Hello,

We make digital signage and sell it through dealers to shopping centres, hotels and museums. They keep asking for a screen that drives itself: a transparent 55-inch OLED display that follows taught routes, shows adverts or a speaking host, answers to touch on one side and returns to its dock. We expect to sell 200 a year.

The panel is chosen: 1221.5 × 699.35 × 1.78 mm, 24 V, 120 W, with its film tails along one long edge. The dock exists as well. It gives 43.2 V and 5 A through two level contacts, one 22 mm above the other, centred 89 mm above the floor. The display should look like glass standing by itself, with no cable across it.

To pass doors and lifts, the robot may be 630 mm wide, 900 mm long and 2 m high, and weigh 130 kg. It works indoors on hard floors at 5 to 40 °C. It should travel at 1 m/s, climb 5° ramps, stop within 0.5 m on the level, and notice people and low objects ahead and to both sides. A charge must last six hours with ordinary content and be restored overnight, within eight hours.

People will lean on it. A push of 100 N square to the screen, 50 mm below its top edge, must not lift any wheel. Without power it must stay put on a ramp, yet one person must be able to push a dead robot away on the level with less than 50 N. We want emergency stops within reach from beside and from behind, in standard holes to IEC 60947-5-1.

Our dealers must be able to change battery, wheels and sensors with the screen in place.

We have a general workshop for metal and plastics, with machining, welding, printing and painting. Regular suppliers do castings, mouldings, sheet work, extrusions, glass, rubber and electronics.

Kind regards

The designer's answer:

**Which way the glass faces**

The panel settles the plan. Lying landscape it needs 1,221 mm, and I have 900. Upright and facing forward it needs 699 mm of width, and I have 630. So it stands upright on the long centre line and the robot travels edge first, with the picture facing its right side. The body comes out 622 mm wide and 770 long, or 783 over the isolator's knob at the rear, and the screen's top is at 1,775.

The push decides most of the rest. 100 N at 1,725 mm is 172.5 N m about the floor. The robot weighs 117.1 kg, or 1,149 N. Whatever stands widest must hold that moment, so mass low down is welcome: each kilogram in the base adds about 2.4 N m. That is why the chassis is steel and not aluminium.

**Grip under a stiff body**

I consider two driven wheels fixed to the chassis with sprung casters. The tall screen would then nod at every stop, and the lidar's plane with it. Six rigid wheels fail on a ramp: with casters 510 mm apart, the floor at the foot of a 5° ramp drops away from the middle by 255 × tan 2.5° = 11.1 mm, and the driven wheels hang free. So four rigid casters carry the body, and each driven wheel sits on a sprung arm with 15 mm of travel down and 13 up.

The arm's pivot is 110 mm ahead of the axle, so driving presses the tyre down. A 2.5 mm wire spring, squeezed from 128 to 76 mm at 1.3 N/mm, gives 67 N at 170 mm from the pivot. That is 104 N at the tyre, and with the wheel's own weight about 142 N. At the ramp's foot 108 N is left. The casters keep 1,149 − 284 = 865 N. They stand 255 mm off the centre line, or 240 with their 15 mm trail turned inward, so they stay down to about 865 × 0.24 = 208 N m if the mass lies on the centre line.

Each 140 mm wheel needs 2.9 N m to accelerate at 0.5 m/s² with 2% rolling resistance: (59 + 23) × 0.07 / 2. A steady climb takes (100 + 23) × 0.07 / 2 = 4.3 N m, and about 6.4 while speeding up on it. An in-line gearmotor would have 83 mm between tyre and chassis wall, too little for motor, reducer and brake. I use a direct-drive hub motor rated at 5 N m, 15 peak. It turns on two 6003 bearings with the tyre's middle between them, so half the robot's weight on one wheel puts at most about 305 N on each, side forces apart.

The fixed axle is tempered 42CrMo4, 17 mm thick, with a 10.5 mm bore for the motor and encoder leads. Two flats take the torque, clamped under the 6061 arm by a steel cap and four M5 screws. At 6 N m these clamp with about 24 kN. Only 1.75 mm of wall remains over the bore at the flats. I estimate 540 MPa there, still to be tested.

A spring-applied 6 N m brake on each axle closes without power; a 5° ramp asks 100 × 0.07 / 2 = 3.5 N m. A quarter turn of a knob on the left side winds two Bowden cables on one 15 mm drum, 12 mm each, and lifts both brakes with a dead battery.

**Glass that carries itself**

A frame round the panel would be the easy way, but it would look like a framed screen. Instead the panel is laminated between two sheets of 4 mm toughened glass, 10.8 mm in all, and held at the foot. If the sheets share nothing, the push bends them to about 100 × 1,385 / 3,856 = 36 MPa, against the 120 MPa of toughened glass to EN 12150. At the bolt holes half the moment is left; even tripled at their edges, its 22 MPa stay below that.

Bolts bearing on glass would crack it. Two 4 mm steel angles press on four EPDM strips, and five M8 bolts draw the angles hard onto 19 mm steel spacers that pass through 22 mm holes. The spacers set the squeeze at 0.9 mm of each 5 mm strip, whatever the wrench does. The push shifts 142 N m / 0.06 m / 2 = 1.2 kN on a strip; I estimate 5 kN of preload; how much of it the rubber's creep leaves is to be tested.

The film tails need a home, so a folded 2.5 mm steel spine, 72 × 57 mm, runs up the rear edge. With its cover it hides the source boards and the screen's cables. The two boards leave 40 mm between them, 1,140 mm above the floor, and there a stop button sits in the spine's rear face; its nut takes 31. Two ABS stops bear on the glass and place the spine before its bonding tape touches.

**Chassis, covers and eyes**

At 200 a year, laser-cut and folded sheet suits the chassis. Tabs drop into slots, so the parts place themselves for welding: a 5 mm base plate, 3 mm walls and bulkhead, and a screwed 4 mm top plate for screen and electronics. Hubs and axles are turned, arms milled.

The covers are large and few, so I form them from ABS sheet rather than mould them. A groove for the corner lights runs round the body. It would lock a one-piece cover in its tool, so the cover splits there, and each half has draft toward the groove. ABS grows about 0.6 mm more than steel over 406 mm and 20 °C, so the cover's 7.5 mm holes float round 6 mm steel sleeves.

A lidar on the deck would have the screen in its view. I hang it head down in a slot below 150 mm, 335 mm ahead of the wheels. A V-shaped rear wall leaves it 270°. A depth camera looks out of the nose below.

**Power**

43.2 V is the full charge of twelve lithium iron phosphate cells; ten ordinary lithium-ion cells end at 42 V. The 38.4 V, 25 Ah pack holds 960 Wh. It lies low between the walls on a tray that slides out at the rear. The charging strips sit 78 and 100 mm above the floor, behind diodes, so they are dead off the dock. A stop button makes the driver brake, and half a second later a contactor cuts the drive and the brakes close. Wheel leads run forward to the arm's pivot, where they hardly move.

**Assembly and service**

The chassis is welded and coated, then takes casters, arms, lidar shelf and top plate. The covers are lowered on. Hub motors come up through the base plate; lidar, camera and nose go in from the front, the battery from behind. Electronics follow, then the finished screen, and last the two deck halves on magnets. Everything fitted after the covers comes out with them in place.

**Check against the brief**

- Size 622 × 783 × 1,775 mm and mass 117.1 kg: met, against 630 × 900 × 2,000 mm and 130 kg.
- Panel, dock contacts, touch on one side, no cable across the glass: met. The front and top edges of the glass stand free, and its foot is hidden in the body; the buyer has yet to say whether the spine on the rear edge suits the look of glass standing by itself.
- Speed 1 m/s: met; the drive is set for 820°/s on a 70 mm radius.
- 5° ramp: met for torque and suspension travel. The nose overhangs the front casters' wheels by 145 mm and uses 13 of its 22 mm clearance. Grip is to be tested: a steady climb needs a friction of 62 / (142 + 39) = 0.34 nose first, and about 0.45 while speeding up, but 62 / (142 − 39) = 0.60 backwards, as driving then lifts the tyres. Ramps are to be climbed nose first.
- Stop within 0.5 m: to be tested. At 4 N m a wheel I work out 0.43 m, if the tyres find a friction of 0.55. The brakes close while about 0.4 m/s is left, and the tyres may slip then.
- Six hours: to be tested. At an estimated mean of 150 W a new pack lasts 960 / 150 = 6.4 hours, which leaves little for ageing: once it has lost about 6% of its capacity it misses the six hours, so the robot needs a larger pack or a lower mean draw. An all-white picture under way draws 250 W and lasts under four.
- Charging: met, 25 Ah / 5 A = 5 hours, or about 5.5 with the slower end, against eight, with the display off.
- Push of 100 N: to be tested. I work out 208 N m against 172.5, about 20% in hand. A centre of mass off the middle and the screen's own sway both draw on that; 30 mm off the middle would use it up, so its place must be summed from the parts' masses before release. This is why the body takes nearly all the width allowed: 50 mm narrower, with the casters 25 mm further in on each side, it would have only about 8% in hand at the same weight, and 12 mm off the middle would be too much. How far the glass's free front edge sways is to be tested.
- Holding on a ramp without power: met for the brakes, 6 N m against 3.5. Grip is to be tested: with the nose downhill each tyre keeps 142 − 50 × 70 / 110 = 110 N and needs a friction of 0.45.
- Pushing a dead robot: about 23 N at 2% rolling resistance, to be tested.
- View ahead and to both sides: met for people, across 270°. Low objects are met only within the depth camera's 79° ahead; to the sides, things lower than about 135 mm pass under the lidar's plane and are missed. A depth camera must be added low on each side, where it can be changed with the screen in place; its blind zone and its draw on the battery have to be worked out.
- Emergency stops: met, all three in 22.3 mm keyed holes. Those on the right and at the rear sit 150 and 170 mm above the floor, so one has to stoop, and neither can be reached from the left. The one on the spine's rear face is at hand height, 1,140 mm, and within reach from behind and from both sides: it lies about 285 mm in from the body's left side and 340 from its right.
- Battery, wheels and sensors changed with the screen in place: met for the battery, the ultrasonic sensor and the user camera. Two M3 screws hold each of these sensors, as bonded ones would have to be cut free; the camera comes out under the spine's cover. Missed for wheels, lidar and depth camera: the robot must be raised to drop a wheel, and to reach the screws of nose, lidar and depth camera, which are driven from below. Dealers need a lifting stand for this that can't let it tip or drop; its grip on the chassis has to be worked out. The covers are closed rings and come off only after the screen; I accept that for their unbroken look.
- 5 to 40 °C: to be tested; two 80 mm fans cool the base.
- Taught routes, speaking host and docking: to be tested. Lidar, two computers, two speakers and an infrared docking receiver are there for them.
- 200 a year: met by the processes chosen.

The model that follows has neither the side cameras nor the lifting stand yet, nor the larger pack or lower mean draw, and all of these hold up its release.

design.py (build123d, millimetres) builds the pieces and their assembly, and ends with product, the parts list, where each made piece names the folder of its shop programs. Its other words: bodies: what moves as one, the first standing still; joins: how the copies of a body hold; joints: a tree, each at 0 in the pose drawn; holds_by: the pair that keeps a setting, or hand, or load; stops: copies that meet at the end of a range; couples: gears, screws, belts and cables; rolls: how it runs on the floor; springs: their two ends; cables: drawn only; order: each copy with the way it comes from, and how far; show: about six seconds of the product at work; along: threaded on before the wire is fixed; in_place: wound, tied or threaded where it sits; yearly: how many are made in a year; spec: the ratings, loads, sizes and flows of such a product; drives: what moves each axis. Part 1 of 4:

FILE: design.py
"""Mobile transparent OLED display robot, 55 inch. The nose points to -y, and the display faces -x."""

import functools
import math

from build123d import *


# Body
HEIGHT, LENGTH, WIDTH = 1775, 770, 622
CORNER_R, BOW_R = 75, 1500
SKIRT, RIM, PLATEAU, CEILING, SEAM, DECK = 22, 42, 100, 150, 245, 355  # heights above the floor
WALL, DECK_T = 3, 2
EDGE_BREAK = 0.3  # on the cut edges of sheet that a hand meets
BAND_TOP = DECK - DECK_T
SHELL_DRAFT, BAND_DRAFT = 1.05, 2  # the walls lean in toward the groove
GROOVE_H, GROOVE_DEPTH, GROOVE_R = 24, 12, 7
FLANGE = 38  # from the outline to the inner edge of the shells' flanges
SLOT_END, SLOT_END_R, JOINT_GAP, NOSE_GAP, DECK_GAP = -27, 15, 0.5, 1, 0.6
SHELL_HOLE, SHELL_SLEEVE = 7.5, (6, 12)  # the ABS grows on the steel round flanged sleeves, which take the screws' force
TRIM = 20  # formed walls run on by this much before they are trimmed
BOW_Y = BOW_R - LENGTH / 2
CORNER_X, REAR_Y = WIDTH / 2 - CORNER_R, LENGTH / 2 - CORNER_R
FRONT_Y = BOW_Y - math.sqrt((BOW_R - CORNER_R) ** 2 - CORNER_X**2)
BOW_ANGLE = math.degrees(math.asin(CORNER_X / (BOW_R - CORNER_R)))
BOW_HALF = BOW_R * math.sin(math.radians(BOW_ANGLE))
# The nose from the middle outward: x, inset and height of the slope's foot, inset of its top
NOSE_ROWS = [(0, 25, 54, 33), (76, 25, 54, 33), (148, 32, 58, 58), (190, 18, 61, 46), (BOW_HALF, 18, 61, 46)]
WINDOW_W, WINDOW_H, WINDOW_Z = 82, 21, 78
GRILLE_X, GRILLE_Z, GRILLE_D, GRILLE_PITCH, GRILLE_HOLE = -143, 300, 45, 5, 2.5
LIGHT_X, LIGHT_Y, LIGHT_H, LIGHT_INSET, DIFFUSER_T, LIGHT_NOTCH = 165, 245, 18, 4, 5, 14
STOP_Y, STOP_Z, CUP_D, RIM_R, CUP_DEPTH, CUP_FLANGE, STOP_HOLE, STOP_TRAVEL = 215, 150, 62, 2, 22, 78, 22.3, 4
RELEASE_Y, RELEASE_SIZE, RELEASE_TURN, WING_SIZE = 160, (40, 20), 90, (44, 9)  # the brakes' release knob, in a cup on the left side
DRUM_R, FERRULE_Z, FERRULE_TOP = 7.5, (-11, -20), 26  # both wires wind on one drum behind the knob
SWITCH_FLOOR = 5  # takes a blow on a stop button
NOTCH_W, NOTCH_TO = 3.2, 24.1 - STOP_HOLE / 2  # key notch of the 22 mm cut-out, IEC 60947-5-1

# Rear panel: u runs to the right as seen from behind, v upward
PANEL_W, PANEL_V, PANEL_T, PANEL_R = 380, (35, 210), 3, 10
PANEL_SCREWS = [(u, v) for u in (-180, 180) for v in (PANEL_V[0] + 15, PANEL_V[1] - 15)]
ISOLATOR_AT, JACK_AT, BEACON_AT, SERVICE_AT = (-130, 160), (-120, 104), (0, 158), (0, 124)
BEACON_SIZE, SERVICE_SIZE, KNOB_H = (54, 42), (24, 10), 16
STRIP_V, STRIP_PITCH, STRIP_SIZE, STRIP_BEVEL = 89, 22, (84, 10, 8), 1
STRIP_SCREW, STRIP_TAP, BLOCK_SCREW, BLOCK_T = 25, 5, 56, 8
LUG_WINDOW, LUG_T, LUG_BARREL, WAVE_T = (24, 9), 0.8, (7, 12), 0.5
SONAR_V, SONAR_PITCH, SONAR_D, SONAR_SCREW = 53, 30, 16, 6
POCKET_AT, POCKET_SIZE, POCKET_DEPTH, POCKET_SWITCH, POWER_HOLE = (108, 170), (108, 60), 24, 24, 19

# Screen
GLASS_T, GLASS_Y, GLASS_FOOT, GLASS_BEVEL = 4, (-378, 345), 247, 0.8
GLASS_R = 4  # eases the free top corner
OLED_H, OLED_W, OLED_T, OLED_Y, OLED_Z = 1221.5, 699.35, 1.78, -368.5, 538
GLASS_STEP = (12, 6)  # the top rear corner is stepped for the spine's corner stop
TOUCH_T, BOND_T, POUR_T = 0.22, 0.125, 0.55  # adhesive film in front of the panel, poured resin behind it
FILLER_T, FILLER_GAP = 1.6, 1  # of the same glass as the covers, in 0.6 of resin on each face
CORE_T = OLED_T + TOUCH_T + 2 * BOND_T + POUR_T
OLED_BACK = CORE_T / 2 - POUR_T
STACK = GLASS_T + CORE_T / 2  # half the laminate's thickness
SEAL_T, SEAL_H, SPINE_GAP = 3, 10, 2  # sponge tape keeps the deck's edges off the glass
SPINE_Y, SPINE_X, SPINE_T, SPINE_FOOT, TAPE_T = (319, 376), 62.5, 2.5, 268, 1.6
SPINE_WEB = SPINE_Y[1] - SPINE_T
SPINE_FACE = -STACK - TAPE_T - SPINE_T
STOP_T, EDGE_STOP_Z, EDGE_STOP_H, CORNER_STOP_H = 8, 380, 20, 13  # two stops place the spine on the glass's edge
STEP_Y, STEP_Z = GLASS_Y[1] - GLASS_STEP[0], HEIGHT - GLASS_STEP[1]
COVER_T, COVER_FOOT, COVER_LIP = 1.5, 345, 336
COVER_SCREWS = [(361, 390 + 226 * k) for k in range(7)]
VENT_Z, VENT_SIZE, VENT_PITCH, VENT_COUNT = (620, 960, 1300, 1640), (24, 3), 8, 9
EYE_AT, EYE_D, EYE_SCREW = (357, 1741), 8, 12
SOURCE_Z, SOURCE_L, SOURCE_STUD, SOURCE_HOLES = (840, 1440), 560, 6, [(40, z) for z in (-225, 0, 225)]
SOURCE_FLOAT = 3  # each way along the spine, so that a board is screwed down where its tails hold it
FOOT_T, FOOT_Y, FOOT_W, PAD_T, PAD_W, PAD_PITCH, PAD_SQUEEZE = 4, (-335, 310), 50, 5, 10, 60, 0.9
FOOT_SLIDE, FOOT_DOWELS = 2, [(-45, -250), (-45, 230)]
GRIP = STACK + PAD_T - PAD_SQUEEZE
GLASS_BOLT_Z, GLASS_HOLE, GLASS_BUSH = 305, 22, (18, 14.2, 16)
GLASS_BOLTS = [(-290 + 140 * k, GLASS_BOLT_Z) for k in range(5)]
SPINE_BOLTS = [(359, 287), (359, 325)]
FOOT_SCREWS = [(45, -310 + 120 * k) for k in range(6)]
BRACKET_Y, BRACKET_SCREWS = (236, 344), [(88, 250), (88, 330), (148, 302), (148, 330)]
SLEEVE_PLAY, BRACKET_SLIDE = 0.7, 1  # the sleeves go into a coated spine that is folded 0.5 narrow; the nuts draw its flange on to them, and the bracket follows in slots

# Chassis
BASE_Z, BASE_T, BASE_INSET, TOP_T, TOP_INSET, FRAME_T, THIN = 30, 5, 7, 4, 17, 3, 2
FLOOR, TOP = BASE_Z + BASE_T, SEAM - WALL
UNDER = TOP - TOP_T
FRAME_X, FRAME_Y, FRAME_NOSE, FRAME_FLANGE = 122, (-185, 290), -330, 148
CASTER_X, CASTER_Y, CASTER_H, CASTER_D, CASTER_TRAIL, CASTER_WELL = 255, 255, 65, 50, 15, 86
CASTER_PLATE, CASTER_PITCH, CASTER_T, CASTER_RACE = (50, 70), (35, 55), 3, (40, 8)
BRIDGE_T, BRIDGE_SPAN, BRIDGE_W = 5, 100, CASTER_PLATE[0]
BULKHEAD_Y, TRAY_T, TRAY_X, TRAY_Y, TRAY_LIP, TONGUE_X = -180, 3, 114, (-198, 280), (62, 30), (72, 102)
TONGUE_LEAD, HANDLE_H, HANDLE_SLOT = (9, 14), 48, (90, 22)  # the tongues' lead-in catches the tray's 8 mm of side play
TAB_L, TAB_H, TAB_PLAY, WALL_TABS, BULKHEAD_TABS = 24, 4, 0.3, (-150, 60, 250), (45, 76)  # tabs and slots place the welded parts and the top plate
DOWEL_D, DOWEL_L = 6, 10  # ISO 2338
BATTERY_SIZE, FOAM_T, FOAM_FITTED, MAT_SIZE, STRAP_Y, STRAP_SCREW = (180, 310, 135), 6, 4.5, (116, 25), 80, 105
TRAY_TOP = FLOOR + TRAY_T
BATTERY_Z = TRAY_TOP + FOAM_FITTED
BATTERY_TOP = BATTERY_Z + BATTERY_SIZE[2]
LIDAR_Y, LIDAR_BODY, LIDAR_H, LIDAR_HEAD, LIDAR_TIP, LIDAR_PITCH, LIDAR_FEET = -335, 56, 48, 50, 118, 44, (100, 36)
LIDAR_TOP, LIDAR_LEGS, LIDAR_PLUG = CEILING + THIN + LIDAR_H, LIDAR_BODY / 2 + 6, (12, 8)
SLOT_APEX, SLOT_SIDE, SLOT_T, SLOT_R = -313, (304.5, -30), 1.5, 20  # leaves the lidar 270 degrees
CAMERA_SIZE, CAMERA_Y, CAMERA_PITCH = (90, 25, 25), -347, 45
SPEAKER_SIZE, SPEAKER_DEPTH, SPEAKER_PITCH, SPEAKER_SETBACK, FLOOR_SPEAKER = 60, 30, 48, 7.6, (0, -225)
POST_D, MAGNET_D, MAGNET_H, GROMMET_D, FAN_SIZE, FAN_H, FAN_PITCH, GUARD_T = 20, 16, 4, 44, 80, 25, 71.5, 1
CONTACTOR_AT, CONTACTOR_SIZE, CONTACTOR_PITCH, CONTACTOR_POLES = (-224, 110), (36, 44, 42), 56, 22
BOARD_T, STANDOFF_L = 1.6, 12
BOARD_Z = UNDER + STANDOFF_L

# Drive: the hub motor's z runs outward from the middle of the tyre
TRACK, WHEEL_D, TYRE_W, HUB_D, ROTOR_D, STATOR_D, STACK_Z, TEETH, MAGNETS = 460, 140, 44, 118, 102, 90, (-10, 14), 27, 30
AXLE_Z = WHEEL_D / 2
AXLE_D, AXLE_FLATS, AXLE_BORE, AXLE_END, SEAT_D, BOARD_SEAT, COLLAR_D, COLLAR_Z = 17, 14, 10.5, -92, 22, 26, 28, (-17, 0)
GUIDE_D, GUIDE_TAP = 8, (12, 16)  # thread for the guide bar on which the hub is led over the stator
BEARING_D, BEARING_W, BEARING_Z, SEAL_D, SEAL_W = 35, 10, (-28, 21), 30, 5  # 6003 bearings
END_FLOAT = 0.2  # keeps the screws of the end plate from loading the bearings
JOURNAL_D, HOUSING_D, STATOR_SEAT, GLUE = AXLE_D - 0.012, BEARING_D - 0.015, SEAT_D + 0.06, 0.03  # g6 under the standing rings, M7, x6, the gap of a bonded seat
RING_Z, RING_PRESS, HUB_END, HUB_PCD, HUB_SCREWS, HUB_TAP, HUB_SINK = (-12, 16), 0.08, 37, 110, 6, 8, 6.8
KEY_W, KEY_L, KEY_Z, KEY_DEPTH = 5, 12, 7, 3  # DIN 6885 key
LEAD_SLOT, LEAD_Z, BOOT_L = (13, 15), -5.5, 3  # the slot leaves 1 mm of the collar at each end
LEADS = {"motor": ((0, -2.7), 5), "encoder": ((0, 2.9), 4.5)}  # place in the axle's bore, diameter: 3 x 0.75 mm2, and 7 x 0.14 mm2 screened
ENCODER_Z = COLLAR_Z[0] + 2
HALL_SIZE, HALL_STEP = (1.5, 4, 3), 3 * 360 / TEETH  # three slots apart: 600, that is 240 electrical degrees
BRAKE_D, BRAKE_Z, BRAKE_PCD, BRAKE_TAP, BRAKE_PLATE_T, DISC_D, DISC_Z = 84, (-47, -30), 76, 7, 3, 64, (-35, -32)
LEVER_R, LEVER_ANGLE, LEVER_SWING, LEVER_Z, LEVER_T, LEVER_BORE = 56, 40, 12, -38, 2.5, 72  # the brake's hand release, for a Bowden cable
SHEATH_D, WIRE_D, SHEATH_STOP = 5, 1.5, (28, 40)
BOSS_R, BOSS_SQUARE = 22, 36  # the end plate's boss drives the brake's disc
# The arms trail, so that driving presses the tyres down and braking presses the casters down
ARM_X, ARM_W, ARM_TOP, ARM_CHIN, ARM_UNDER, ARM_HUMP, PIVOT_Y, EYE_R = 162, 36, 13, -3, -6.5, 24, -110, 14
DROOP, BUMP = 8, 7  # 15 mm down and 13 up; the foot and the crest of a 5 degree ramp take 11.1
PIN_D, BUSH_D, BUSH_L, BUSH_FLANGE, CLEVIS_T, CLEVIS_Y, CLEVIS_DOWELS, SIDE_PLAY = 12, 14, 12, 1, 5, (-16, 34), (-7, 25), 0.3
BUSH_PRESS, BUSH_PLAY = 0.06, 0.12  # a loose bush is this much over size, outside and inside: pressed into an H7 seat, its bore closes to 12 E10
CLEVIS_GAP = ARM_W + 2 * (BUSH_FLANGE + SIDE_PLAY)
# Four M5 at their usual 6 N m clamp with 24 kN: 130 MPa in the steel cap, 65 in the arm's bridge, 540 in the bore of the tempered axle
CAP_T, CAP_L, CAP_SCREWS, CAP_TAP, SADDLE_R = 12, 48, [(x, y) for x in (-9, 9) for y in (-14, 14)], (15, 18), 3
SPRING_Y, SPRING_D, SPRING_WIRE, SPRING_COILS, SPRING_FITTED, SPRING_FREE = 60, 32, 2.5, 12, 76, 128  # 67 N: a tyre bears 142 N with its own weight, and 108 N at the foot of a ramp
SEAT_DEPTH, ROD_HOLE, BUFFER_D, BUFFER_H, SPRING_CAP_T, SPRING_CAP_TAP, SPIGOT_L = 2, 17, 22, 7, 6, 18, 47
SPRING_Z = AXLE_Z + ARM_TOP - SEAT_DEPTH
CLEAR = {3: 3.4, 4: 4.5, 5: 5.5, 6: 6.6, 8: 9, 10: 11}
DRIVER_HOLE = 11  # lets a straight driver through a plate
CLINCH = {3: 4.2, 4: 5.4, 5: 6.4, 6: 8.7}  # holes of self-clinching nuts


def both(points):
    """The points and their mirror images across the centre line."""
    return [(s * x, y) for s in (1, -1) for x, y in points]


def grid(dx, dy, at=(0, 0)):
    return [(at[0] + i * dx / 2, at[1] + j * dy / 2) for i in (-1, 1) for j in (-1, 1)]


def diagonal(pitch, at=(0, 0)):
    return grid(pitch, pitch, at)[::3]


# Places of the fixings and of the electrics
SIDES, NAMES = (1, -1), ("left", "right")
CASTERS = both([(CASTER_X, -CASTER_Y), (CASTER_X, CASTER_Y)])
TOP_SCREWS = both([(139, y) for y in (-300, -110, 85, 222)])
SHELF_SCREWS = both([(139, -315), (139, -215)])
SHELL_SCREWS = both([(284, y) for y in (-260, -90, 100, 290)] + [(90, -355), (130, 358)])
SONAR_SCREWS = [(0, SONAR_V + s * SONAR_SCREW) for s in SIDES]
EYE_SCREWS = [(EYE_AT[0], EYE_AT[1] + s * EYE_SCREW) for s in SIDES]
NOSE_BOSSES = both([(120, -270), (154, -205)])
POSTS = both([(215, -305), (215, 305)])
STRAP_STUDS, TRAY_SCREWS = grid(2 * STRAP_SCREW, 2 * STRAP_Y), both([(88, 220)])
CLEVIS_PINS = both([(ARM_X, PIVOT_Y + y) for y in CLEVIS_DOWELS])
CONTACTOR_SCREWS = [(CONTACTOR_AT[0], CONTACTOR_AT[1] + s * CONTACTOR_PITCH / 2) for s in SIDES]
LIDAR_SCREWS = grid(*LIDAR_FEET, (0, LIDAR_Y))
CAMERA_SCREWS = both([(25, -302)])
GROMMETS = [(-92, 62), (-92, -135), (92, -135)]
FANS = [(203, 248), (-203, -5)]
# Bought units: centre and underside, body size, sockets on top
UNITS = {
    "Motor driver": ((-133, 280, TOP), (130, 76, 31), {
        "left": (50, -24), "right": (30, -24), "supply": (10, -24), "stop": (-15, -24), "can": (-50, -24),
        "left encoder": (50, 24), "right encoder": (30, 24), "left brake": (10, 24), "right brake": (-10, 24)}),
    "Navigation computer": ((-160, -228, TOP), (130, 100, 40), {"supply": (-50, 38), "serial": (-30, 38), "lidar": (-10, 38), "depth": (10, 38), "can": (30, 38), "lan": (50, 38), "radio": (-50, -36), "pack": (50, -36)}),
    "Media computer": ((165, -15, TOP), (150, 100, 30), {"supply": (-60, -38), "lan": (-40, -38), "front": (-20, -38), "floor": (0, -38), "service": (20, -38), "radio": (60, -38), "touch": (-60, 38), "eye": (-40, 38), "video": (30, 38)}),
    "Display controller": ((160, 148, TOP), (150, 84, 24), {"video": (35, -30), "supply": (60, -30), "lower": (-15, 30), "upper": (10, 30)}),
    "Display converter": ((194, -186, TOP), (97, 192, 40), {"in": (0, -82), "out": (30, 82)}),
    "Logic converter": ((-100, -35, TOP), (60, 104, 25), {"in": (0, 40), "out": (0, -40)}),
}
EAR, PLUG_H = 12, 8
# Boards: centre, size, connectors
BOARDS = {
    "Power board": ((-135, 155), (130, 110), {
        "battery": (44, -8), "drive": (44, 36), "display": (-20, -49), "logic": (-2, -42), "dock": (46.5, -49), "jack": (18.5, -49), "charge": (46, -18.5),
        "contactor in": (20, 21), "contactor out": (20, 31), "coil": (-6, 37), "side stop": (-55, 28), "rear stop": (-55, 10), "sense": (-55, -8), "driver stop": (-55, -35), "spine stop": (10, 48)}),
    "Light board": ((-188, -108), (110, 70), {
        "supply": (38, 27), "navigation": (-38, -27), "serial": (-22, -27), "media": (-6, -27), "light 1": (8, -27), "light 2": (22, -27), "fan 1": (36, -27),
        "light 3": (-48, -9), "light 4": (-48, 9), "fan 2": (-36, 27), "sense": (-42, 19), "button": (-9, 27), "sonar": (7, 27), "beacon": (23, 27)}),
}


def unit_screws(name):
    at, (length, width, _), _ = UNITS[name]
    return grid(length - 20, width + EAR, at)


def board_screws(name):
    at, (length, width), _ = BOARDS[name]
    return grid(length - 10, width - 10, at)


# ---------------------------------------------------------------- sketching aids


def level(z):
    return Plane.XY.offset(z)


def lengthwise(x):
    return Plane.YZ.offset(x)


def across(y):
    return Plane.XZ.offset(-y)


def upright(x, y):
    return Axis((x, y, 0), (0, 0, 1))


def path(points, closed=False):
    """Straight lines through (u, v), rounded at each (u, v, radius)."""
    spots, bends = [Vector(p[0], p[1]) for p in points], []
    for k, p in enumerate(spots):
        if len(points[k]) < 3:
            bends.append([p])
            continue
        r, a, b = points[k][2], (spots[k - 1] - p).normalized(), (spots[(k + 1) % len(spots)] - p).normalized()
        half = math.radians(a.get_angle(b)) / 2
        bends.append([p + a * (r / math.tan(half)), p + (a + b).normalized() * (r / math.sin(half) - r), p + b * (r / math.tan(half))])
    edges = []
    for k, bend in enumerate(bends):
        if len(bend) == 3:
            edges.append(Edge.make_three_point_arc(*bend))
        if closed or k < len(bends) - 1:
            edges.append(Edge.make_line(bend[-1], bends[(k + 1) % len(bends)][0]))
    return Wire(edges)


def outline(*points):
    return Face(path(points, closed=True))


def beside(points, gap):
    """The path that runs a gap to the left of this one; a list gives each line its own gap."""
    spots = [Vector(p[0], p[1]) for p in points]
    ways = [(b - a).normalized() for a, b in zip(spots, spots[1:])]
    gaps = gap if isinstance(gap, list) else [gap] * len(ways)
    ends = [(spots[k].X - ways[k].Y * gaps[k], spots[k].Y + ways[k].X * gaps[k]) for k in (0, -1)]
    corners = []
    for k in range(1, len(ways)):
        turn = ways[k - 1].cross(ways[k]).Z
        p = spots[k] + (ways[k] * gaps[k - 1] - ways[k - 1] * gaps[k]) / turn
        corners.append((p.X, p.Y, points[k][2] - math.copysign(min(gaps[k - 1 : k + 1], key=abs), turn * gaps[k])))
    return [ends[0], *corners, ends[1]]


def strip(points, t):
    """The section of bent sheet that lies to the left of the points. A corner without a radius has one thickness inside."""
    points = list(points)
    for k in range(1, len(points) - 1):
        a, b, c = (Vector(*p[:2]) for p in points[k - 1 : k + 2])
        if len(points[k]) < 3:
            points[k] = (*points[k], 2 * t if (b - a).cross(c - b).Z > 0 else t)
    return outline(*points, *beside(points, t)[::-1])


def plan(inset):
    """The body's outline seen from above: a bowed front, round corners."""
    r, x = CORNER_R - inset, WIDTH / 2 - inset
    bow = (CORNER_X + r * math.sin(math.radians(BOW_ANGLE)), FRONT_Y - r * math.cos(math.radians(BOW_ANGLE)))
    with BuildSketch(mode=Mode.PRIVATE) as sketch:
        with BuildLine():
            Line((0, REAR_Y + r), (CORNER_X, REAR_Y + r))
            RadiusArc((CORNER_X, REAR_Y + r), (x, REAR_Y), r)
            Line((x, REAR_Y), (x, FRONT_Y))
            RadiusArc((x, FRONT_Y), bow, r)
            RadiusArc(bow, (0, inset - LENGTH / 2), BOW_R - inset)
            mirror(about=Plane.YZ)
        make_face()
    return sketch.sketch


def block(xs, ys, zs, mode=Mode.ADD):
    with Locations((min(xs), min(ys), min(zs))):
        Box(*(abs(b - a) for a, b in (xs, ys, zs)), align=Align.MIN, mode=mode)


def pegs(plane, points, d, height, mode=Mode.ADD):
    with Locations(*[plane.location * Pos(*p) for p in points]):
        Cylinder(d / 2, abs(height), align=(Align.CENTER, Align.CENTER, Align.MIN if height > 0 else Align.MAX), mode=mode)


def holes(plane, points, d, depth):
    """Holes that enter at the plane and run against its normal."""
    pegs(plane, points, d, -depth, Mode.SUBTRACT)


def tab_slots(points, t, along_x=True):
    """Slots for the tabs of sheet that is t thick."""
    return [Pos(*p) * Rectangle(TAB_L + 2 * TAB_PLAY, t + 2 * TAB_PLAY, rotation=0 if along_x else 90, mode=Mode.PRIVATE) for p in points]


def tab(u, root, tip):
    """A tab with a lead-in, from the height root to the height tip."""
    a, b, lead = u - TAB_L / 2, u + TAB_L / 2, tip - math.copysign(1, tip - root)
    points = [(a, root), (b, root), (b, lead), (b - 1, tip), (a + 1, tip), (a, lead)]
    return outline(*(points if tip > root else points[::-1]))


def key_notch(at, zs):
    block((at[0], at[0] + NOTCH_TO), (at[1] - NOTCH_W / 2, at[1] + NOTCH_W / 2), zs, Mode.SUBTRACT)


def key_lug(z):
    block((0, NOTCH_TO - 0.25), (0.15 - NOTCH_W / 2, NOTCH_W / 2 - 0.15), (z, z - 2.5))


def drilled(d, depth, core, core_depth):
    """A blind hole, tapped or bored to d over depth, that ends in the point of its core drill."""
    steps = [(d / 2, 0), (d / 2, -depth), (core / 2, -depth)] if d > core else [(core / 2, 0)]
    section = outline((0, 0), *steps, (core / 2, -core_depth), (0, -core_depth - core / 2 / math.tan(math.radians(70))))
    return Solid.revolve(Plane.XZ * section, 360, Axis.Z)


def turned(*points):
    """Revolves the section (radius, z) about z."""
    revolve(Plane.XZ * outline(*points), Axis.Z)


# ---------------------------------------------------------------- shells


def tub(profile, bow=None):
    """The profile (outward, z) carried round the body's outline; bow(x) gives the profiles that are lofted across the front instead."""

    def at_side(rows):
        wall = Wire([e for e in path(rows).edges() if abs((e @ 0 - e @ 1).Y) > 1e-6])
        return Plane((WIDTH / 2, FRONT_Y, 0), x_dir=(1, 0, 0), z_dir=(0, -1, 0)) * wall

    def at_bow(rows, angle):
        return at_side(rows).rotate(upright(CORNER_X, FRONT_Y), BOW_ANGLE - 90).rotate(upright(0, BOW_Y), angle - BOW_ANGLE)

    back = at_side(profile).translate((0, REAR_Y - FRONT_Y, 0))
    flank = [
        Shell.extrude(back, (0, FRONT_Y - REAR_Y, 0)),
        Shell.revolve(back, 90, upright(CORNER_X, REAR_Y)),
        Shell.revolve(at_bow(profile, BOW_ANGLE), 90 - BOW_ANGLE, upright(CORNER_X, FRONT_Y)),
    ]
    rear = Shell.extrude(back.rotate(upright(CORNER_X, REAR_Y), 90), (-2 * CORNER_X, 0, 0))
    middle = NOSE_ROWS[1][0] / BOW_HALF * BOW_ANGLE if bow else BOW_ANGLE
    front = Shell.revolve(at_bow(bow(0) if bow else profile, -middle), 2 * middle, upright(0, BOW_Y))
    for (a, *_), (b, *_) in zip(NOSE_ROWS[1:], NOSE_ROWS[2:]) if bow else ():
        flank.append(Shell.make_loft([at_bow(bow(x), x / BOW_HALF * BOW_ANGLE) for x in (a + (b - a) * k / 6 for k in range(7))]))
    skin = Shell([f for s in (*flank, *(s.mirror(Plane.YZ) for s in flank), rear, front) for f in s.faces()])
    lids = [Face(Wire([e for e in skin.edges() if all(abs((e @ t).Z - z) < 1e-3 for t in (0, 0.5, 1))])) for z in (profile[0][1], profile[-1][1])]
    return Solid(Shell([*skin.faces(), *lids])).fix()


def shell_out(z):
    return (SKIRT - z) * math.tan(math.radians(SHELL_DRAFT))


def band_out(z):
    return (z - BAND_TOP) * math.tan(math.radians(BAND_DRAFT))


SHELL_PROFILE = [(shell_out(SKIRT - TRIM), SKIRT - TRIM), (shell_out(SEAM - GROOVE_H / 2), SEAM - GROOVE_H / 2, GROOVE_R), (-GROOVE_DEPTH, SEAM, GROOVE_R), (-FLANGE, SEAM)]
BAND_PROFILE = [(-FLANGE, SEAM), (-GROOVE_DEPTH, SEAM, GROOVE_R), (band_out(SEAM + GROOVE_H / 2), SEAM + GROOVE_H / 2, GROOVE_R), (band_out(BAND_TOP + TRIM), BAND_TOP + TRIM)]


def nose_profile(x):
    x = min(abs(x), BOW_HALF)
    a, b = next((a, b) for a, b in zip(NOSE_ROWS, NOSE_ROWS[1:]) if x <= b[0])
    t = (x - a[0]) / (b[0] - a[0])
    foot, z, top = (u + (v - u) * t * t * (3 - 2 * t) for u, v in zip(a[1:], b[1:]))
    return [SHELL_PROFILE[0], (shell_out(RIM), RIM, 10), (-foot, z, 14), (-top, PLATEAU, 9), (-top - 15, PLATEAU)]


def nose_lining(x):
    """The profile one wall further in, measured square to the surface."""
    a, b = ([Vector(*p[:2]) for p in nose_profile(x + step)] for step in (-0.001, 0.001))
    drift = [(a[k + 1] - a[k]).normalized().cross(b[k] + b[k + 1] - a[k] - a[k + 1]).Z / 0.004 for k in range(len(a) - 1)]
    return beside(nose_profile(x), [WALL * math.hypot(1, d) for d in drift])


@functools.cache
def nose_body(section=nose_profile):
    return tub(section(BOW_HALF), section)


def bow_y(x, inset):
    return BOW_Y - math.sqrt((BOW_R - inset) ** 2 - x * x)


def light_line(front, inset, short=0):
    """The line of a left corner light, running so that the inside lies to its left."""
    x, r = WIDTH / 2 - inset, CORNER_R - inset
    if not front:
        return [(x, LIGHT_Y + short), (x, LENGTH / 2 - inset, r), (LIGHT_X + short, LENGTH / 2 - inset)]
    slope = (bow_y(BOW_HALF, inset) - bow_y(LIGHT_X, inset)) / (BOW_HALF - LIGHT_X)
    y = bow_y(LIGHT_X, inset)
    return [(LIGHT_X + short, y + slope * short), (x, y + slope * (x - LIGHT_X), r), (x, -LIGHT_Y - short)]


def light_tracks():
    """Centre lines of the four notches that take the lights."""
    left = [path(light_line(front, LIGHT_NOTCH / 2, 4)) for front in (True, False)]
    return left + [w.mirror(Plane.YZ) for w in left]


def slot_line(gap=0):
    """The V of the lidar slot's back wall, from right to left; a gap moves it toward the rear."""
    x, y = SLOT_SIDE
    reach = (WIDTH / 2 + 10) / x
    end = (x * reach, SLOT_APEX + (y - SLOT_APEX) * reach)
    return beside([(-end[0], end[1]), (0, SLOT_APEX, SLOT_R), end], gap)


def slot_mouth():
    """What the lower shell leaves open at the front, seen from the side."""
    return [(SLOT_END, 0), (SLOT_END, CEILING, SLOT_END_R), (-LENGTH / 2 - 10, CEILING)]


def grille_holes():
    rows = [((i + j % 2 / 2) * GRILLE_PITCH, j * GRILLE_PITCH * math.sin(math.radians(60))) for i in range(-5, 6) for j in range(-5, 6)]
    return [(v, u) for u, v in rows if math.hypot(u, v) <= GRILLE_D / 2]


LEAN = math.radians(SHELL_DRAFT)
REAR = Plane((0, LENGTH / 2 + shell_out(0), 0), x_dir=(-1, 0, 0), z_dir=(0, math.cos(LEAN), math.sin(LEAN)))
STOP = Plane((-WIDTH / 2 - shell_out(STOP_Z), STOP_Y, STOP_Z), x_dir=(0, -1, 0), z_dir=(-math.cos(LEAN), 0, math.sin(LEAN)))
RELEASE = Plane((WIDTH / 2 + shell_out(STOP_Z), RELEASE_Y, STOP_Z), x_dir=(0, 1, 0), z_dir=(math.cos(LEAN), 0, math.sin(LEAN)))
GRILLE_TURN = math.degrees(math.asin(GRILLE_X / BOW_R))
GRILLE = Plane(Pos(0, BOW_Y) * Rot(0, 0, GRILLE_TURN) * Pos(0, -BOW_R - band_out(GRILLE_Z), GRILLE_Z) * Rot(90, 0, 0))
_, FOOT_INSET, FOOT_Z, TOP_IN = NOSE_ROWS[0]
WINDOW_LEAN = math.degrees(math.atan((TOP_IN - FOOT_INSET) / (PLATEAU - FOOT_Z)))
WINDOW = Plane(Pos(0, FOOT_INSET + (WINDOW_Z - FOOT_Z) * math.tan(math.radians(WINDOW_LEAN)) - LENGTH / 2, WINDOW_Z) * Rot(90 - WINDOW_LEAN, 0, 0))
EVERYWHERE = (-LENGTH, LENGTH)


def panel_shape(gap=0):
    return Pos(0, sum(PANEL_V) / 2) * RectangleRounded(PANEL_W + 2 * gap, PANEL_V[1] - PANEL_V[0] + 2 * gap, PANEL_R + gap, mode=Mode.PRIVATE)


def make_upper_band():
    notches, opening = [Face(w.offset_2d(LIGHT_NOTCH / 2)) for w in light_tracks()], plan(FLANGE)
    with BuildPart() as band:
        add(tub(BAND_PROFILE))
        add(tub(beside(BAND_PROFILE, WALL)), mode=Mode.SUBTRACT)
        split(bisect_by=level(BAND_TOP - DECK_GAP), keep=Keep.BOTTOM)  # the deck lies on its posts, just clear of the rim
        with BuildSketch(level(SEAM - 1)):
            add([*opening.faces(), *notches])
        extrude(amount=LIGHT_H / 2 + 1, mode=Mode.SUBTRACT)
        holes(level(SEAM + WALL), SHELL_SCREWS, SHELL_HOLE, WALL)
        holes(GRILLE.offset(2), grille_holes(), GRILLE_HOLE, WALL + 5)
    return band.part


def make_lower_shell():
    notches, opening, window = [Face(w.offset_2d(LIGHT_NOTCH / 2)) for w in light_tracks()], plan(FLANGE), panel_shape(JOINT_GAP)
    with BuildPart() as shell:
        add(tub(SHELL_PROFILE))
        add(tub(beside(SHELL_PROFILE, WALL)), mode=Mode.SUBTRACT)
        split(bisect_by=level(SKIRT), keep=Keep.TOP)
        with BuildSketch(level(SEAM + 1)):
            add([*opening.faces(), *notches])
        extrude(amount=-LIGHT_H / 2 - 1, mode=Mode.SUBTRACT)
        with BuildSketch(Plane.YZ):
            add(outline(*slot_mouth(), (slot_mouth()[-1][0], 0)))
        extrude(amount=WIDTH, both=True, mode=Mode.SUBTRACT)
        extrude(Plane(REAR.origin, x_dir=REAR.x_dir, z_dir=(0, 1, 0)) * window, 12, both=True, mode=Mode.SUBTRACT)
        holes(lengthwise(10 - WIDTH / 2), [(STOP_Y, STOP_Z)], CUP_D, 20)
        holes(lengthwise(10 + WIDTH / 2), [(RELEASE_Y, STOP_Z)], CUP_D, 20)
        flanks = shell.faces().filter_by(GeomType.PLANE).sort_by(Axis.X)
        mouth = [flanks[k].edges().filter_by_position(Axis.Z, CEILING - 1, CEILING + 1).sort_by(Axis.Y)[0] for k in (0, -1)]  # the blend runs on round the whole slot
        fillet([*mouth, *(edge for k in (0, -1) for edge in flanks[k].inner_wires()[0].edges())], RIM_R)
        holes(level(SEAM), SHELL_SCREWS, SHELL_HOLE, WALL)
    return shell.part


def make_nose():
    outside, inside = nose_body(), nose_body(nose_lining)
    with BuildPart() as nose:
        add(outside)
        block(EVERYWHERE, (-LENGTH, SLOT_END - NOSE_GAP), (SKIRT, SEAM), Mode.INTERSECT)
        add(inside, mode=Mode.SUBTRACT)
        with BuildSketch(level(FLOOR)):
            add(outline(*slot_line(-NOSE_GAP)))
        extrude(amount=PLATEAU, mode=Mode.SUBTRACT)
        with BuildSketch(WINDOW):
            SlotOverall(WINDOW_W, WINDOW_H)
        extrude(amount=WALL + 3, both=True, mode=Mode.SUBTRACT)
    return nose.part


BOSS_D, BOSS_L, BOSS_HOLE = 18, PLATEAU - WALL - FLOOR, (5, 11)


def make_nose_boss():
    r = BOSS_D / 2
    with BuildPart() as boss:
        turned((0, 0), (r - 0.5, 0), (r, 0.5), (r, BOSS_L), (0, BOSS_L))
        add(drilled(BOSS_HOLE[0], 0, *BOSS_HOLE).mirror(Plane.XY), mode=Mode.SUBTRACT)
    return boss.part


def make_camera_window():
    with BuildPart() as window:
        with BuildSketch():
            SlotOverall(WINDOW_W - 0.4, WINDOW_H - 0.4)
        extrude(amount=-WALL)
    return window.part


def make_diffuser(front):
    with BuildPart() as diffuser:
        with BuildSketch():
            add(strip(light_line(front, LIGHT_INSET), DIFFUSER_T))
        extrude(amount=LIGHT_H / 2, both=True)
    return diffuser.part


def make_front_diffuser():
    return make_diffuser(True)


def make_rear_diffuser():
    return make_diffuser(False)


def make_led_strip(front):
    with BuildPart() as led:
        with BuildSketch():
            add(strip(beside(light_line(front, LIGHT_INSET), DIFFUSER_T), 2))
        extrude(amount=4, both=True)
    return led.part


CUP_L = CUP_DEPTH - WALL + SWITCH_FLOOR
CUP_OUTSIDE = [(CUP_D / 2 + 1, -CUP_L), (CUP_D / 2 + 2, 1 - CUP_L), (CUP_D / 2 + 2, -WALL), (CUP_FLANGE / 2, -WALL), (CUP_FLANGE / 2, 0)]
CUP_INSIDE = [(CUP_D / 2, 0), (CUP_D / 2 - 5, WALL - CUP_DEPTH, 2), (STOP_HOLE / 2, WALL - CUP_DEPTH), (STOP_HOLE / 2, -CUP_L)]


def make_button_cup():
    with BuildPart() as cup:
        turned(*CUP_OUTSIDE, *CUP_INSIDE)
        key_notch((0, 0), (-CUP_L, 0))
    return cup.part


def make_deck(side):
    """Each half lies on two posts and on the foot clamp, and closes round the glass's seal and the spine."""
    whole, gap, spine = plan(0), STACK + SEAL_T, (SPINE_X + COVER_T if side > 0 else -SPINE_FACE) + SPINE_GAP
    front, near, far = GLASS_Y[0] - SEAL_T, SPINE_Y[0] - SPINE_GAP, SPINE_Y[1] + SPINE_GAP
    edge = [(0.2, -LENGTH), (0.2, front), (gap, front), (gap, near), (spine, near), (spine, far), (0.2, far), (0.2, LENGTH), (WIDTH, LENGTH), (WIDTH, -LENGTH)]
    with BuildPart() as deck:
        with BuildSketch():
            add(whole)
            add(outline(*[(side * x, y) for x, y in edge]), mode=Mode.INTERSECT)
        extrude(amount=DECK_T)
    return deck.part


def make_left_deck():
    return make_deck(1)


def make_right_deck():
    return make_deck(-1)


POST_L, POST_SEAT, POST_STUD, POST_TAP = BAND_TOP - TOP - 1, (MAGNET_D + 0.25, MAGNET_H - 1), (5.5, 12), (15, 19)


def make_deck_post():
    r = POST_D / 2
    with BuildPart() as post:
        turned((0, 0), (r - 0.5, 0), (r, 0.5), (r, POST_L - 0.5), (r - 0.5, POST_L), (0, POST_L))
        holes(level(POST_L), [(0, 0)], *POST_SEAT)
        add(drilled(POST_STUD[0], 0, *POST_STUD).translate((0, 0, POST_L - POST_SEAT[1])), mode=Mode.SUBTRACT)
        add(drilled(6, POST_TAP[0], 5, POST_TAP[1]).mirror(Plane.XY), mode=Mode.SUBTRACT)
    return post.part


# ---------------------------------------------------------------- rear panel

STRIPS = [(0, STRIP_V + s * STRIP_PITCH / 2) for s in SIDES]
STRIP_SCREWS = [(s * STRIP_SCREW, v) for _, v in STRIPS for s in SIDES]
BLOCK_SCREWS = both([(BLOCK_SCREW, STRIP_V)])


def make_rear_panel():
    blank = panel_shape()
    with BuildPart() as panel:
        with BuildSketch():
            add(blank)
            for at, size, r in ((BEACON_AT, BEACON_SIZE, 1), (SERVICE_AT, SERVICE_SIZE, 1), (POCKET_AT, POCKET_SIZE, 8)):
                with Locations(at):
                    RectangleRounded(*size, r, mode=Mode.SUBTRACT)
            with Locations(*STRIPS):
                SlotOverall(STRIP_SIZE[0] + 4, STRIP_SIZE[1] + 4, mode=Mode.SUBTRACT)
        extrude(amount=-PANEL_T)
        holes(Plane.XY, [ISOLATOR_AT], STOP_HOLE, PANEL_T)
        key_notch(ISOLATOR_AT, (-PANEL_T, 0))
        holes(Plane.XY, [JACK_AT], 8.2, PANEL_T)
        holes(Plane.XY, both([(SONAR_PITCH / 2, SONAR_V)]), SONAR_D + 0.4, PANEL_T)
        holes(Plane.XY, SONAR_SCREWS, CLEAR[3], PANEL_T)
        holes(Plane.XY, PANEL_SCREWS + BLOCK_SCREWS, CLEAR[4], PANEL_T)
    return panel.part


def make_panel_land():  # bonded behind the shell's window
    with BuildPart() as land:
        with BuildSketch():
            RectangleRounded(38, PANEL_V[1] - PANEL_V[0] - 4, 3)
        extrude(amount=-PANEL_T)
        holes(Plane.XY, [(u - PANEL_W / 2, v - sum(PANEL_V) / 2) for u, v in PANEL_SCREWS if u > 0], CLINCH[4], PANEL_T)
    return land.part


def make_switch_pocket():
    (w, h), depth = POCKET_SIZE, POCKET_DEPTH - PANEL_T
    with BuildPart() as pocket:
        with BuildSketch(level(-depth - SWITCH_FLOOR)):
            RectangleRounded(w + 10, h + 10, 13)
        extrude(amount=depth + SWITCH_FLOOR)
        with BuildSketch():
            RectangleRounded(w, h, 8)
        extrude(amount=-depth, mode=Mode.SUBTRACT)
        holes(level(-depth), [(POCKET_SWITCH, 0)], STOP_HOLE, SWITCH_FLOOR)
        key_notch((POCKET_SWITCH, 0), (-depth - SWITCH_FLOOR, -depth))
        holes(level(-depth), [(-POCKET_SWITCH, 0)], POWER_HOLE + 0.3, SWITCH_FLOOR)
    return pocket.part


def make_contact_block():  # through its windows each lug is clamped straight on its strip
    with BuildPart() as carrier:
        with BuildSketch():
            RectangleRounded(2 * BLOCK_SCREW + 18, STRIP_PITCH + 22, 4)
            with GridLocations(0, STRIP_PITCH, 1, 2):
                SlotOverall(*LUG_WINDOW, mode=Mode.SUBTRACT)
        extrude(amount=-BLOCK_T)
        holes(Plane.XY, grid(2 * STRIP_SCREW, STRIP_PITCH), CLEAR[3], BLOCK_T)
        holes(Plane.XY, both([(BLOCK_SCREW, 0)]), 4, BLOCK_T)
    return carrier.part


def make_charging_strip():
    length, width, height = STRIP_SIZE
    with BuildPart() as contact:
        with BuildSketch():
            SlotOverall(length, width)
        extrude(amount=height)
        chamfer(contact.edges().group_by(Axis.Z)[-1], STRIP_BEVEL)
        with GridLocations(STRIP_SCREW, 0, 3, 1):
            add(drilled(3, STRIP_TAP, 2.5, STRIP_TAP + 1).mirror(Plane.XY), mode=Mode.SUBTRACT)
    return contact.part


# ---------------------------------------------------------------- chassis


def make_base_plate():
    blank = plan(BASE_INSET)
    slots = [
        *tab_slots(both([(FRAME_X + FRAME_T / 2, y) for y in WALL_TABS]), FRAME_T, along_x=False),
        *tab_slots(both([(BULKHEAD_TABS[0], BULKHEAD_Y - FRAME_T / 2)]), FRAME_T),
        *tab_slots([(x, y + s * (BRIDGE_SPAN + BRIDGE_T) / 2) for x, y in CASTERS for s in SIDES], BRIDGE_T),
    ]
    with BuildPart() as plate:
        with BuildSketch(level(BASE_Z)):
            add(blank)
            with Locations(*both([(TRACK / 2 + 4, 0)])):
                RectangleRounded(72, WHEEL_D + 8, 10, mode=Mode.SUBTRACT)
            with Locations(*both([(ARM_X + 5, 0)])):  # lets cap and axle out downward
                RectangleRounded(72, CAP_L + 10, 10, mode=Mode.SUBTRACT)
            with Locations(*both([(TRACK / 2 + BRAKE_Z[1], 0)])):  # and the brake
                RectangleRounded(48, BRAKE_D + 8, 6, mode=Mode.SUBTRACT)
            add(slots, mode=Mode.SUBTRACT)
            with Locations(*CASTERS):
                Circle(CASTER_WELL / 2, mode=Mode.SUBTRACT)
            with Locations((0, 325), *both([(232, 150)])), GridLocations(12, 0, 5, 1):  # air inlets
                SlotOverall(50, 6, rotation=90, mode=Mode.SUBTRACT)
            with Locations(FLOOR_SPEAKER), GridLocations(11, 0, 4, 1):
                SlotOverall(34, 6, rotation=90, mode=Mode.SUBTRACT)
        extrude(amount=BASE_T)
        holes(level(FLOOR), both([(ARM_X, SPRING_Y)]), 10, BASE_T)
        holes(level(FLOOR), CLEVIS_PINS, DOWEL_D, BASE_T)
        holes(level(FLOOR), TRAY_SCREWS, 5, BASE_T)
        holes(level(FLOOR), diagonal(SPEAKER_PITCH, FLOOR_SPEAKER), 3, BASE_T)
        holes(level(FLOOR), NOSE_BOSSES + CAMERA_SCREWS, CLEAR[4], BASE_T)
        holes(level(FLOOR), SHELF_SCREWS + LIDAR_SCREWS, DRIVER_HOLE, BASE_T)
    return plate.part


def make_side_wall(side):
    """It stands behind the lidar's field, and reaches forward over the slot to carry the lidar shelf."""
    shelf, x, tip = CEILING + THIN, FRAME_X + FRAME_T, FRAME_Y[0] - 15
    with BuildPart() as wall:
        with BuildSketch(across(FRAME_Y[1])):
            add(strip([(x, FLOOR), (x, UNDER - FRAME_T), (FRAME_FLANGE, UNDER - FRAME_T)], FRAME_T))
        extrude(amount=FRAME_Y[1] - FRAME_NOSE)
        with BuildSketch(Plane.YZ):
            with Locations((FRAME_Y[0], shelf + 2 * FRAME_T + 4)):
                Rectangle(LENGTH, LENGTH, align=Align.MAX)
            with Locations((-55, 172), (165, 172)):
                RectangleRounded(170, 70, 15)
            with Locations((0, AXLE_Z + 2)):  # way of the motor cable
                RectangleRounded(50, 56, 12)
        extrude(amount=WIDTH, mode=Mode.SUBTRACT)
        with BuildSketch(lengthwise(FRAME_X)):
            add([tab(y, FLOOR, FLOOR - TAB_H) for y in WALL_TABS])
        extrude(amount=FRAME_T)
        with BuildSketch(across(tip)):
            add(strip([(FRAME_FLANGE, shelf), (FRAME_X, shelf, 2 * FRAME_T), (FRAME_X, shelf + 20)], -FRAME_T))
        extrude(amount=tip - FRAME_NOSE)
        holes(level(UNDER), TOP_SCREWS, CLINCH[5], FRAME_T)
        holes(level(shelf + FRAME_T), SHELF_SCREWS, CLINCH[4], FRAME_T)
        if side < 0:
            mirror(about=Plane.YZ, mode=Mode.REPLACE)
    return wall.part


def make_left_wall():
    return make_side_wall(1)


def make_right_wall():
    return make_side_wall(-1)


def make_bulkhead():
    height = UNDER - FLOOR - 8
    with BuildPart() as bulkhead:
        with BuildSketch():
            Rectangle(2 * FRAME_X, height, align=(Align.CENTER, Align.MIN))
            add([tab(s * BULKHEAD_TABS[0], 0, -TAB_H) for s in SIDES])
            add([tab(s * BULKHEAD_TABS[1], height, TOP - FLOOR - 0.5) for s in SIDES])
            with Locations((0, 108)):
                RectangleRounded(190, 150, 15, mode=Mode.SUBTRACT)
            with Locations(*both([(sum(TONGUE_X) / 2, 0)])):  # take the battery tray's tongues
                Rectangle(TONGUE_X[1] - TONGUE_X[0] + 1, 2 * (TRAY_T + 0.4), mode=Mode.SUBTRACT)
        extrude(amount=FRAME_T)
    return bulkhead.part


def make_caster_bridge():
    y, z = BRIDGE_SPAN / 2, CASTER_H - FLOOR
    with BuildPart() as bridge:
        with BuildSketch(Plane.YZ):
            add(strip([(-y, 0), (-y, z), (y, z), (y, 0)], BRIDGE_T))
        extrude(amount=BRIDGE_W / 2, both=True)
        with BuildSketch(across(-y), across(y + BRIDGE_T)):
            add(tab(0, 0, -TAB_H))
        extrude(amount=BRIDGE_T)
        holes(level(z + BRIDGE_T), grid(*CASTER_PITCH), 5, BRIDGE_T)
    return bridge.part

def make_battery_tray():
    """It is drawn out by its handle through the rear window with the battery: two tongues hold its front, two screws its rear."""
    (lip, height), y, (a, b) = TRAY_LIP, BATTERY_SIZE[1] / 2 + 1 + TRAY_T, TONGUE_X
    root, shoulder, (tip, tail) = y - 2 * TRAY_T - 2, BULKHEAD_Y + 2, TRAY_Y
    (side, lead), heel = TONGUE_LEAD, tail - 2 * TRAY_T - 2
    half = [(lip, -root), (lip + 4, -root), (lip + 4, shoulder), (a, shoulder), (a, tip + lead), (a + side, tip), (b - side, tip), (b, tip + lead), (b, shoulder), (TRAY_X, shoulder, 5),
            (TRAY_X, tail - 45, 8), (lip + 18, heel, 8), (lip, heel)]
    with BuildPart() as tray:
        with BuildSketch():
            add(outline(*half, *[(-x, *rest) for x, *rest in half[::-1]]))
            add(outline((-lip - 4, root), (lip + 4, root), (lip + 4, tail - 30, 8), (-lip - 4, tail - 30, 8)), mode=Mode.SUBTRACT)
        extrude(amount=TRAY_T)
        with BuildSketch(Plane.YZ):
            add(strip([(-y, height), (-y, 0), (y, 0), (y, height)], TRAY_T))
            add(strip([(heel, 0), (tail, 0), (tail, HANDLE_H)], TRAY_T))
        extrude(amount=lip, both=True)
        fillet(tray.edges().filter_by(Axis.Y).group_by(Axis.Z)[-1], 10)
        with BuildSketch(across(tail)), Locations((0, HANDLE_H - 9 - HANDLE_SLOT[1] / 2)):
            SlotOverall(*HANDLE_SLOT)
        extrude(amount=TRAY_T, mode=Mode.SUBTRACT)
        holes(level(TRAY_T), STRAP_STUDS, 5, TRAY_T)
        holes(level(TRAY_T), TRAY_SCREWS, CLEAR[5], TRAY_T)
    return tray.part


def make_battery_mat():
    with BuildPart() as mat:
        with BuildSketch():
            RectangleRounded(*MAT_SIZE, 3)
        extrude(amount=FOAM_T)
    return mat.part


def make_hat(half, height, foot, width):
    """A strap of thin sheet over something 2 x half wide, with a foot to each side."""
    with BuildPart() as hat:
        with BuildSketch(Plane.XZ):
            add(strip([(-foot, 0), (-half, 0), (-half, height), (half, height), (half, 0), (foot, 0)], THIN))
        extrude(amount=width / 2, both=True)
    return hat.part


def make_battery_strap():
    hat = make_hat(BATTERY_SIZE[0] / 2 + 2, BATTERY_TOP + FOAM_FITTED - TRAY_TOP, TRAY_X, MAT_SIZE[1] + 5)
    with BuildPart() as strap:
        add(hat)
        holes(level(THIN), both([(STRAP_SCREW, 0)]), CLEAR[5], THIN)
    return strap.part


def make_lidar_bracket():
    """It goes up through the shelf with the lidar, and its feet are screwed on from below."""
    height = LIDAR_TOP - CEILING + THIN
    hat = make_hat(LIDAR_LEGS, height, LIDAR_FEET[0] / 2 + 8, LIDAR_BODY - 2)
    with BuildPart() as bracket:
        add(hat)
        holes(level(height + THIN), grid(LIDAR_PITCH, LIDAR_PITCH), CLEAR[3], THIN)
        holes(level(height + THIN), [(0, 0)], LIDAR_PLUG[0] + 2, THIN)
        holes(level(THIN), grid(*LIDAR_FEET), CLEAR[4], THIN)
    return bracket.part


def make_lidar_shelf():
    """The ceiling of the lidar slot."""
    blank = plan(6.5)
    with BuildPart() as shelf:
        with BuildSketch(level(CEILING)):
            add(blank)
            block_out = [(x, y) for x, y in ((-WIDTH, SLOT_END + 25), (-SLOT_SIDE[0] + 12, SLOT_END + 25), (-FRAME_FLANGE - 10, FRAME_Y[0] + 40), (-FRAME_FLANGE - 10, FRAME_Y[0] - 1))]
            add(outline(*block_out, *[(-x, y) for x, y in block_out[::-1]], (WIDTH, LENGTH), (-WIDTH, LENGTH)), mode=Mode.SUBTRACT)
            with Locations((0, LIDAR_Y)):
                RectangleRounded(2 * (LIDAR_LEGS + 2 * THIN) + 2, LIDAR_BODY + 2, 2, mode=Mode.SUBTRACT)
        extrude(amount=THIN)
        holes(level(CEILING + THIN), LIDAR_SCREWS, CLINCH[4], THIN)
        holes(level(CEILING + THIN), SHELF_SCREWS, CLEAR[4], THIN)
    return shelf.part


def make_slot_wall():
    """The back of the lidar slot; its ends turn in behind the shell."""
    x, y = SLOT_SIDE
    with BuildPart() as wall:
        with BuildSketch(level(RIM - 4)):
            add(strip([(-x, y + 27), (-x, y, 14), (0, SLOT_APEX, SLOT_R), (x, y, 14), (x, y + 27)], SLOT_T))
        extrude(amount=CEILING - RIM + 4)
        leg = Vector(x, y - SLOT_APEX).normalized()
        for reach, height in ((363, PLATEAU - 8), (386, CASTER_H + BRIDGE_T + 2)):  # clears the depth camera, and slides in over the casters' bridges
            step = Vector(0, SLOT_APEX) + leg * reach
            corner = [tuple(step + Vector(leg.Y, -leg.X) * 10)[:2], tuple(step - Vector(leg.Y, -leg.X) * 10)[:2]]
            with BuildSketch():
                add(outline((0, -LENGTH / 2), *corner, *[(-u, v) for u, v in corner[::-1]]))
            extrude(amount=height, mode=Mode.SUBTRACT)
    return wall.part


def make_angle(height, foot, width, lean=0):
    """An angle of thin sheet: its heel on y = 0, its foot toward +y."""
    with BuildPart() as angle:
        with BuildSketch(Plane.YZ):
            add(strip([(-height * math.tan(math.radians(lean)), height), (0, 0), (foot, 0)], THIN))
        extrude(amount=width / 2, both=True)
    return angle.part


CAMERA_BACK = CAMERA_Y + CAMERA_SIZE[1]


def make_camera_bracket():
    angle = make_angle(WINDOW_Z + 10 - FLOOR, 30, 70)
    with BuildPart() as bracket:
        add(angle)
        holes(across(0), both([(CAMERA_PITCH / 2, WINDOW_Z - FLOOR)]), CLEAR[3], THIN)
        holes(level(THIN), [(x, y - CAMERA_BACK) for x, y in CAMERA_SCREWS], CLINCH[4], THIN)
    return bracket.part


SPEAKER_FOOT = GRILLE.location * Rot(-90, 0, 0) * Pos(0, SPEAKER_SETBACK + SPEAKER_DEPTH + band_out(GRILLE_Z) - band_out(TOP), TOP - GRILLE_Z)
SPEAKER_BACK = Plane(Rot(90 + BAND_DRAFT, 0, 0) * Pos(0, GRILLE_Z - TOP + 1))  # it leans with the band
SPEAKER_FEET = both([(20, 18)])


def make_speaker_bracket():
    angle = make_angle(GRILLE_Z + SPEAKER_SIZE / 2 + 2 - TOP, 26, SPEAKER_SIZE + 4, BAND_DRAFT)
    with BuildPart() as bracket:
        add(angle)
        holes(SPEAKER_BACK, diagonal(SPEAKER_PITCH), CLINCH[3], THIN)
        holes(level(THIN), SPEAKER_FEET, CLEAR[4], THIN)
    return bracket.part


def make_speaker_gasket():
    with BuildPart() as gasket:
        with BuildSketch():
            Circle(SPEAKER_SIZE / 2)
            Circle(GRILLE_D / 2 - 0.5, mode=Mode.SUBTRACT)
        extrude(amount=FOAM_T)
    return gasket.part


UNIT_SCREWS = [p for name in UNITS for p in unit_screws(name)] + CONTACTOR_SCREWS
FAN_SCREWS = [p for at in FANS for p in diagonal(FAN_PITCH, at)]
STANDOFFS = [p for name in BOARDS for p in board_screws(name)]
SPEAKER_SCREWS = [tuple((SPEAKER_FOOT * Pos(*p)).position)[:2] for p in SPEAKER_FEET]


def make_top_plate():
    blank, slots = plan(TOP_INSET), tab_slots(both([(BULKHEAD_TABS[1], BULKHEAD_Y - FRAME_T / 2)]), FRAME_T)
    with BuildPart() as plate:
        with BuildSketch(level(UNDER)):
            add(blank)
            add(slots, mode=Mode.SUBTRACT)
            with Locations((-WIDTH / 2, STOP_Y)):  # lets the side button pass
                RectangleRounded(164, CUP_FLANGE + 8, 10, mode=Mode.SUBTRACT)
            with Locations((WIDTH / 2, RELEASE_Y)):  # and the brakes' release
                RectangleRounded(104, CUP_FLANGE + 8, 10, mode=Mode.SUBTRACT)
            for u in range(-30, 31, 12):  # air slots under each fan
                with Locations(*[(x + u, y) for x, y in FANS]):
                    SlotOverall(round(2 * math.sqrt((FAN_SIZE / 2 - 2) ** 2 - u * u)), 8, rotation=90, mode=Mode.SUBTRACT)
        extrude(amount=TOP_T)
        for points, d in (
            (GROMMETS, GROMMET_D), (TOP_SCREWS, CLEAR[5]), (POSTS, CLEAR[6]), (STANDOFFS, CLINCH[3]), (FOOT_DOWELS, DOWEL_D),
            (SHELL_SCREWS + UNIT_SCREWS + FAN_SCREWS + SPEAKER_SCREWS, 4), (both(FOOT_SCREWS) + BRACKET_SCREWS, CLINCH[6]), (TRAY_SCREWS, DRIVER_HOLE),
            (both([(ARM_X, SPRING_Y)]), 24),  # for the socket that sets a spring, and to draw its bolt
        ):
            holes(level(TOP), points, d, TOP_T)
    return plate.part


def make_board(name):
    at, size, _ = BOARDS[name]
    with BuildPart() as board:
        with BuildSketch():
            Rectangle(*size)
        extrude(amount=BOARD_T)
        holes(level(BOARD_T), [(x - at[0], y - at[1]) for x, y in board_screws(name)], 3.2, BOARD_T)
    return board.part


def make_power_board():
    return make_board("Power board")


def make_light_board():
    return make_board("Light board")


# ---------------------------------------------------------------- drive

FLAT_SPAN = [ARM_X - TRACK / 2 - ARM_W / 2 - 0.1, BRAKE_Z[0] + 0.1]
STUB_D = AXLE_D - 0.2
# The way out for the leads, and the keyway: floor, middle, width, length
AXLE_SLOTS = [(1, sum(COLLAR_Z) / 2, *LEAD_SLOT), (SEAT_D / 2 - KEY_DEPTH, KEY_Z, KEY_W, KEY_L)]
HUB_BOLTS, BRAKE_BOLTS = ([(pcd / 2 * math.cos(k * math.tau / n), pcd / 2 * math.sin(k * math.tau / n)) for k in range(n)] for pcd, n in ((HUB_PCD, HUB_SCREWS), (BRAKE_PCD, 3)))


def axle_section():
    r, end, seat, collar, inner, outer = JOURNAL_D / 2, STUB_D / 2, STATOR_SEAT / 2, COLLAR_D / 2, BEARING_Z[0] + BEARING_W, BEARING_Z[1]
    return [(end - 0.5, AXLE_END), (end, AXLE_END + 0.5), (end, -HUB_END - 2), (r, -HUB_END - 1), (r, inner), (seat, inner), (seat, COLLAR_Z[0]), (BOARD_SEAT / 2, COLLAR_Z[0]),
            (BOARD_SEAT / 2, ENCODER_Z + BOARD_T), (collar, ENCODER_Z + BOARD_T), (collar, COLLAR_Z[1]), (seat, COLLAR_Z[1]), (seat, outer - 0.5), (seat - 0.5, outer), (r, outer), (r, outer + BEARING_W - 0.5), (r - 0.5, outer + BEARING_W)]


def make_axle():
    section = axle_section()
    with BuildPart() as axle:
        turned((0, AXLE_END), *section, (0, section[-1][1]))
        add(drilled(AXLE_BORE, 0, AXLE_BORE, LEAD_Z - AXLE_END).mirror(Plane.XY).translate((0, 0, AXLE_END)), mode=Mode.SUBTRACT)
        add(drilled(GUIDE_D, GUIDE_TAP[0], 6.8, GUIDE_TAP[1]).translate((0, 0, section[-1][1])), mode=Mode.SUBTRACT)
        for s in SIDES:
            block((s * AXLE_FLATS / 2, s * AXLE_D), (-AXLE_D, AXLE_D), FLAT_SPAN, Mode.SUBTRACT)
        for floor, z, width, length in AXLE_SLOTS:
            with BuildSketch(lengthwise(floor)), Locations((0, z)):
                SlotOverall(length, width, rotation=90)
            extrude(amount=COLLAR_D, mode=Mode.SUBTRACT)
    return axle.part


def hub_bore():
    mouth, r, b, z = -TYRE_W / 2, ROTOR_D / 2, HOUSING_D / 2, BEARING_Z[1]
    seat = z + BEARING_W + END_FLOAT
    return [(r + 0.5, mouth), (r, mouth + 0.5), (r, RING_Z[1]), (r - 2, RING_Z[1]), (r - 2, z), (b + 0.5, z), (b, z + 0.5), (b, seat), (SEAL_D / 2, seat), (SEAL_D / 2, HUB_END)]
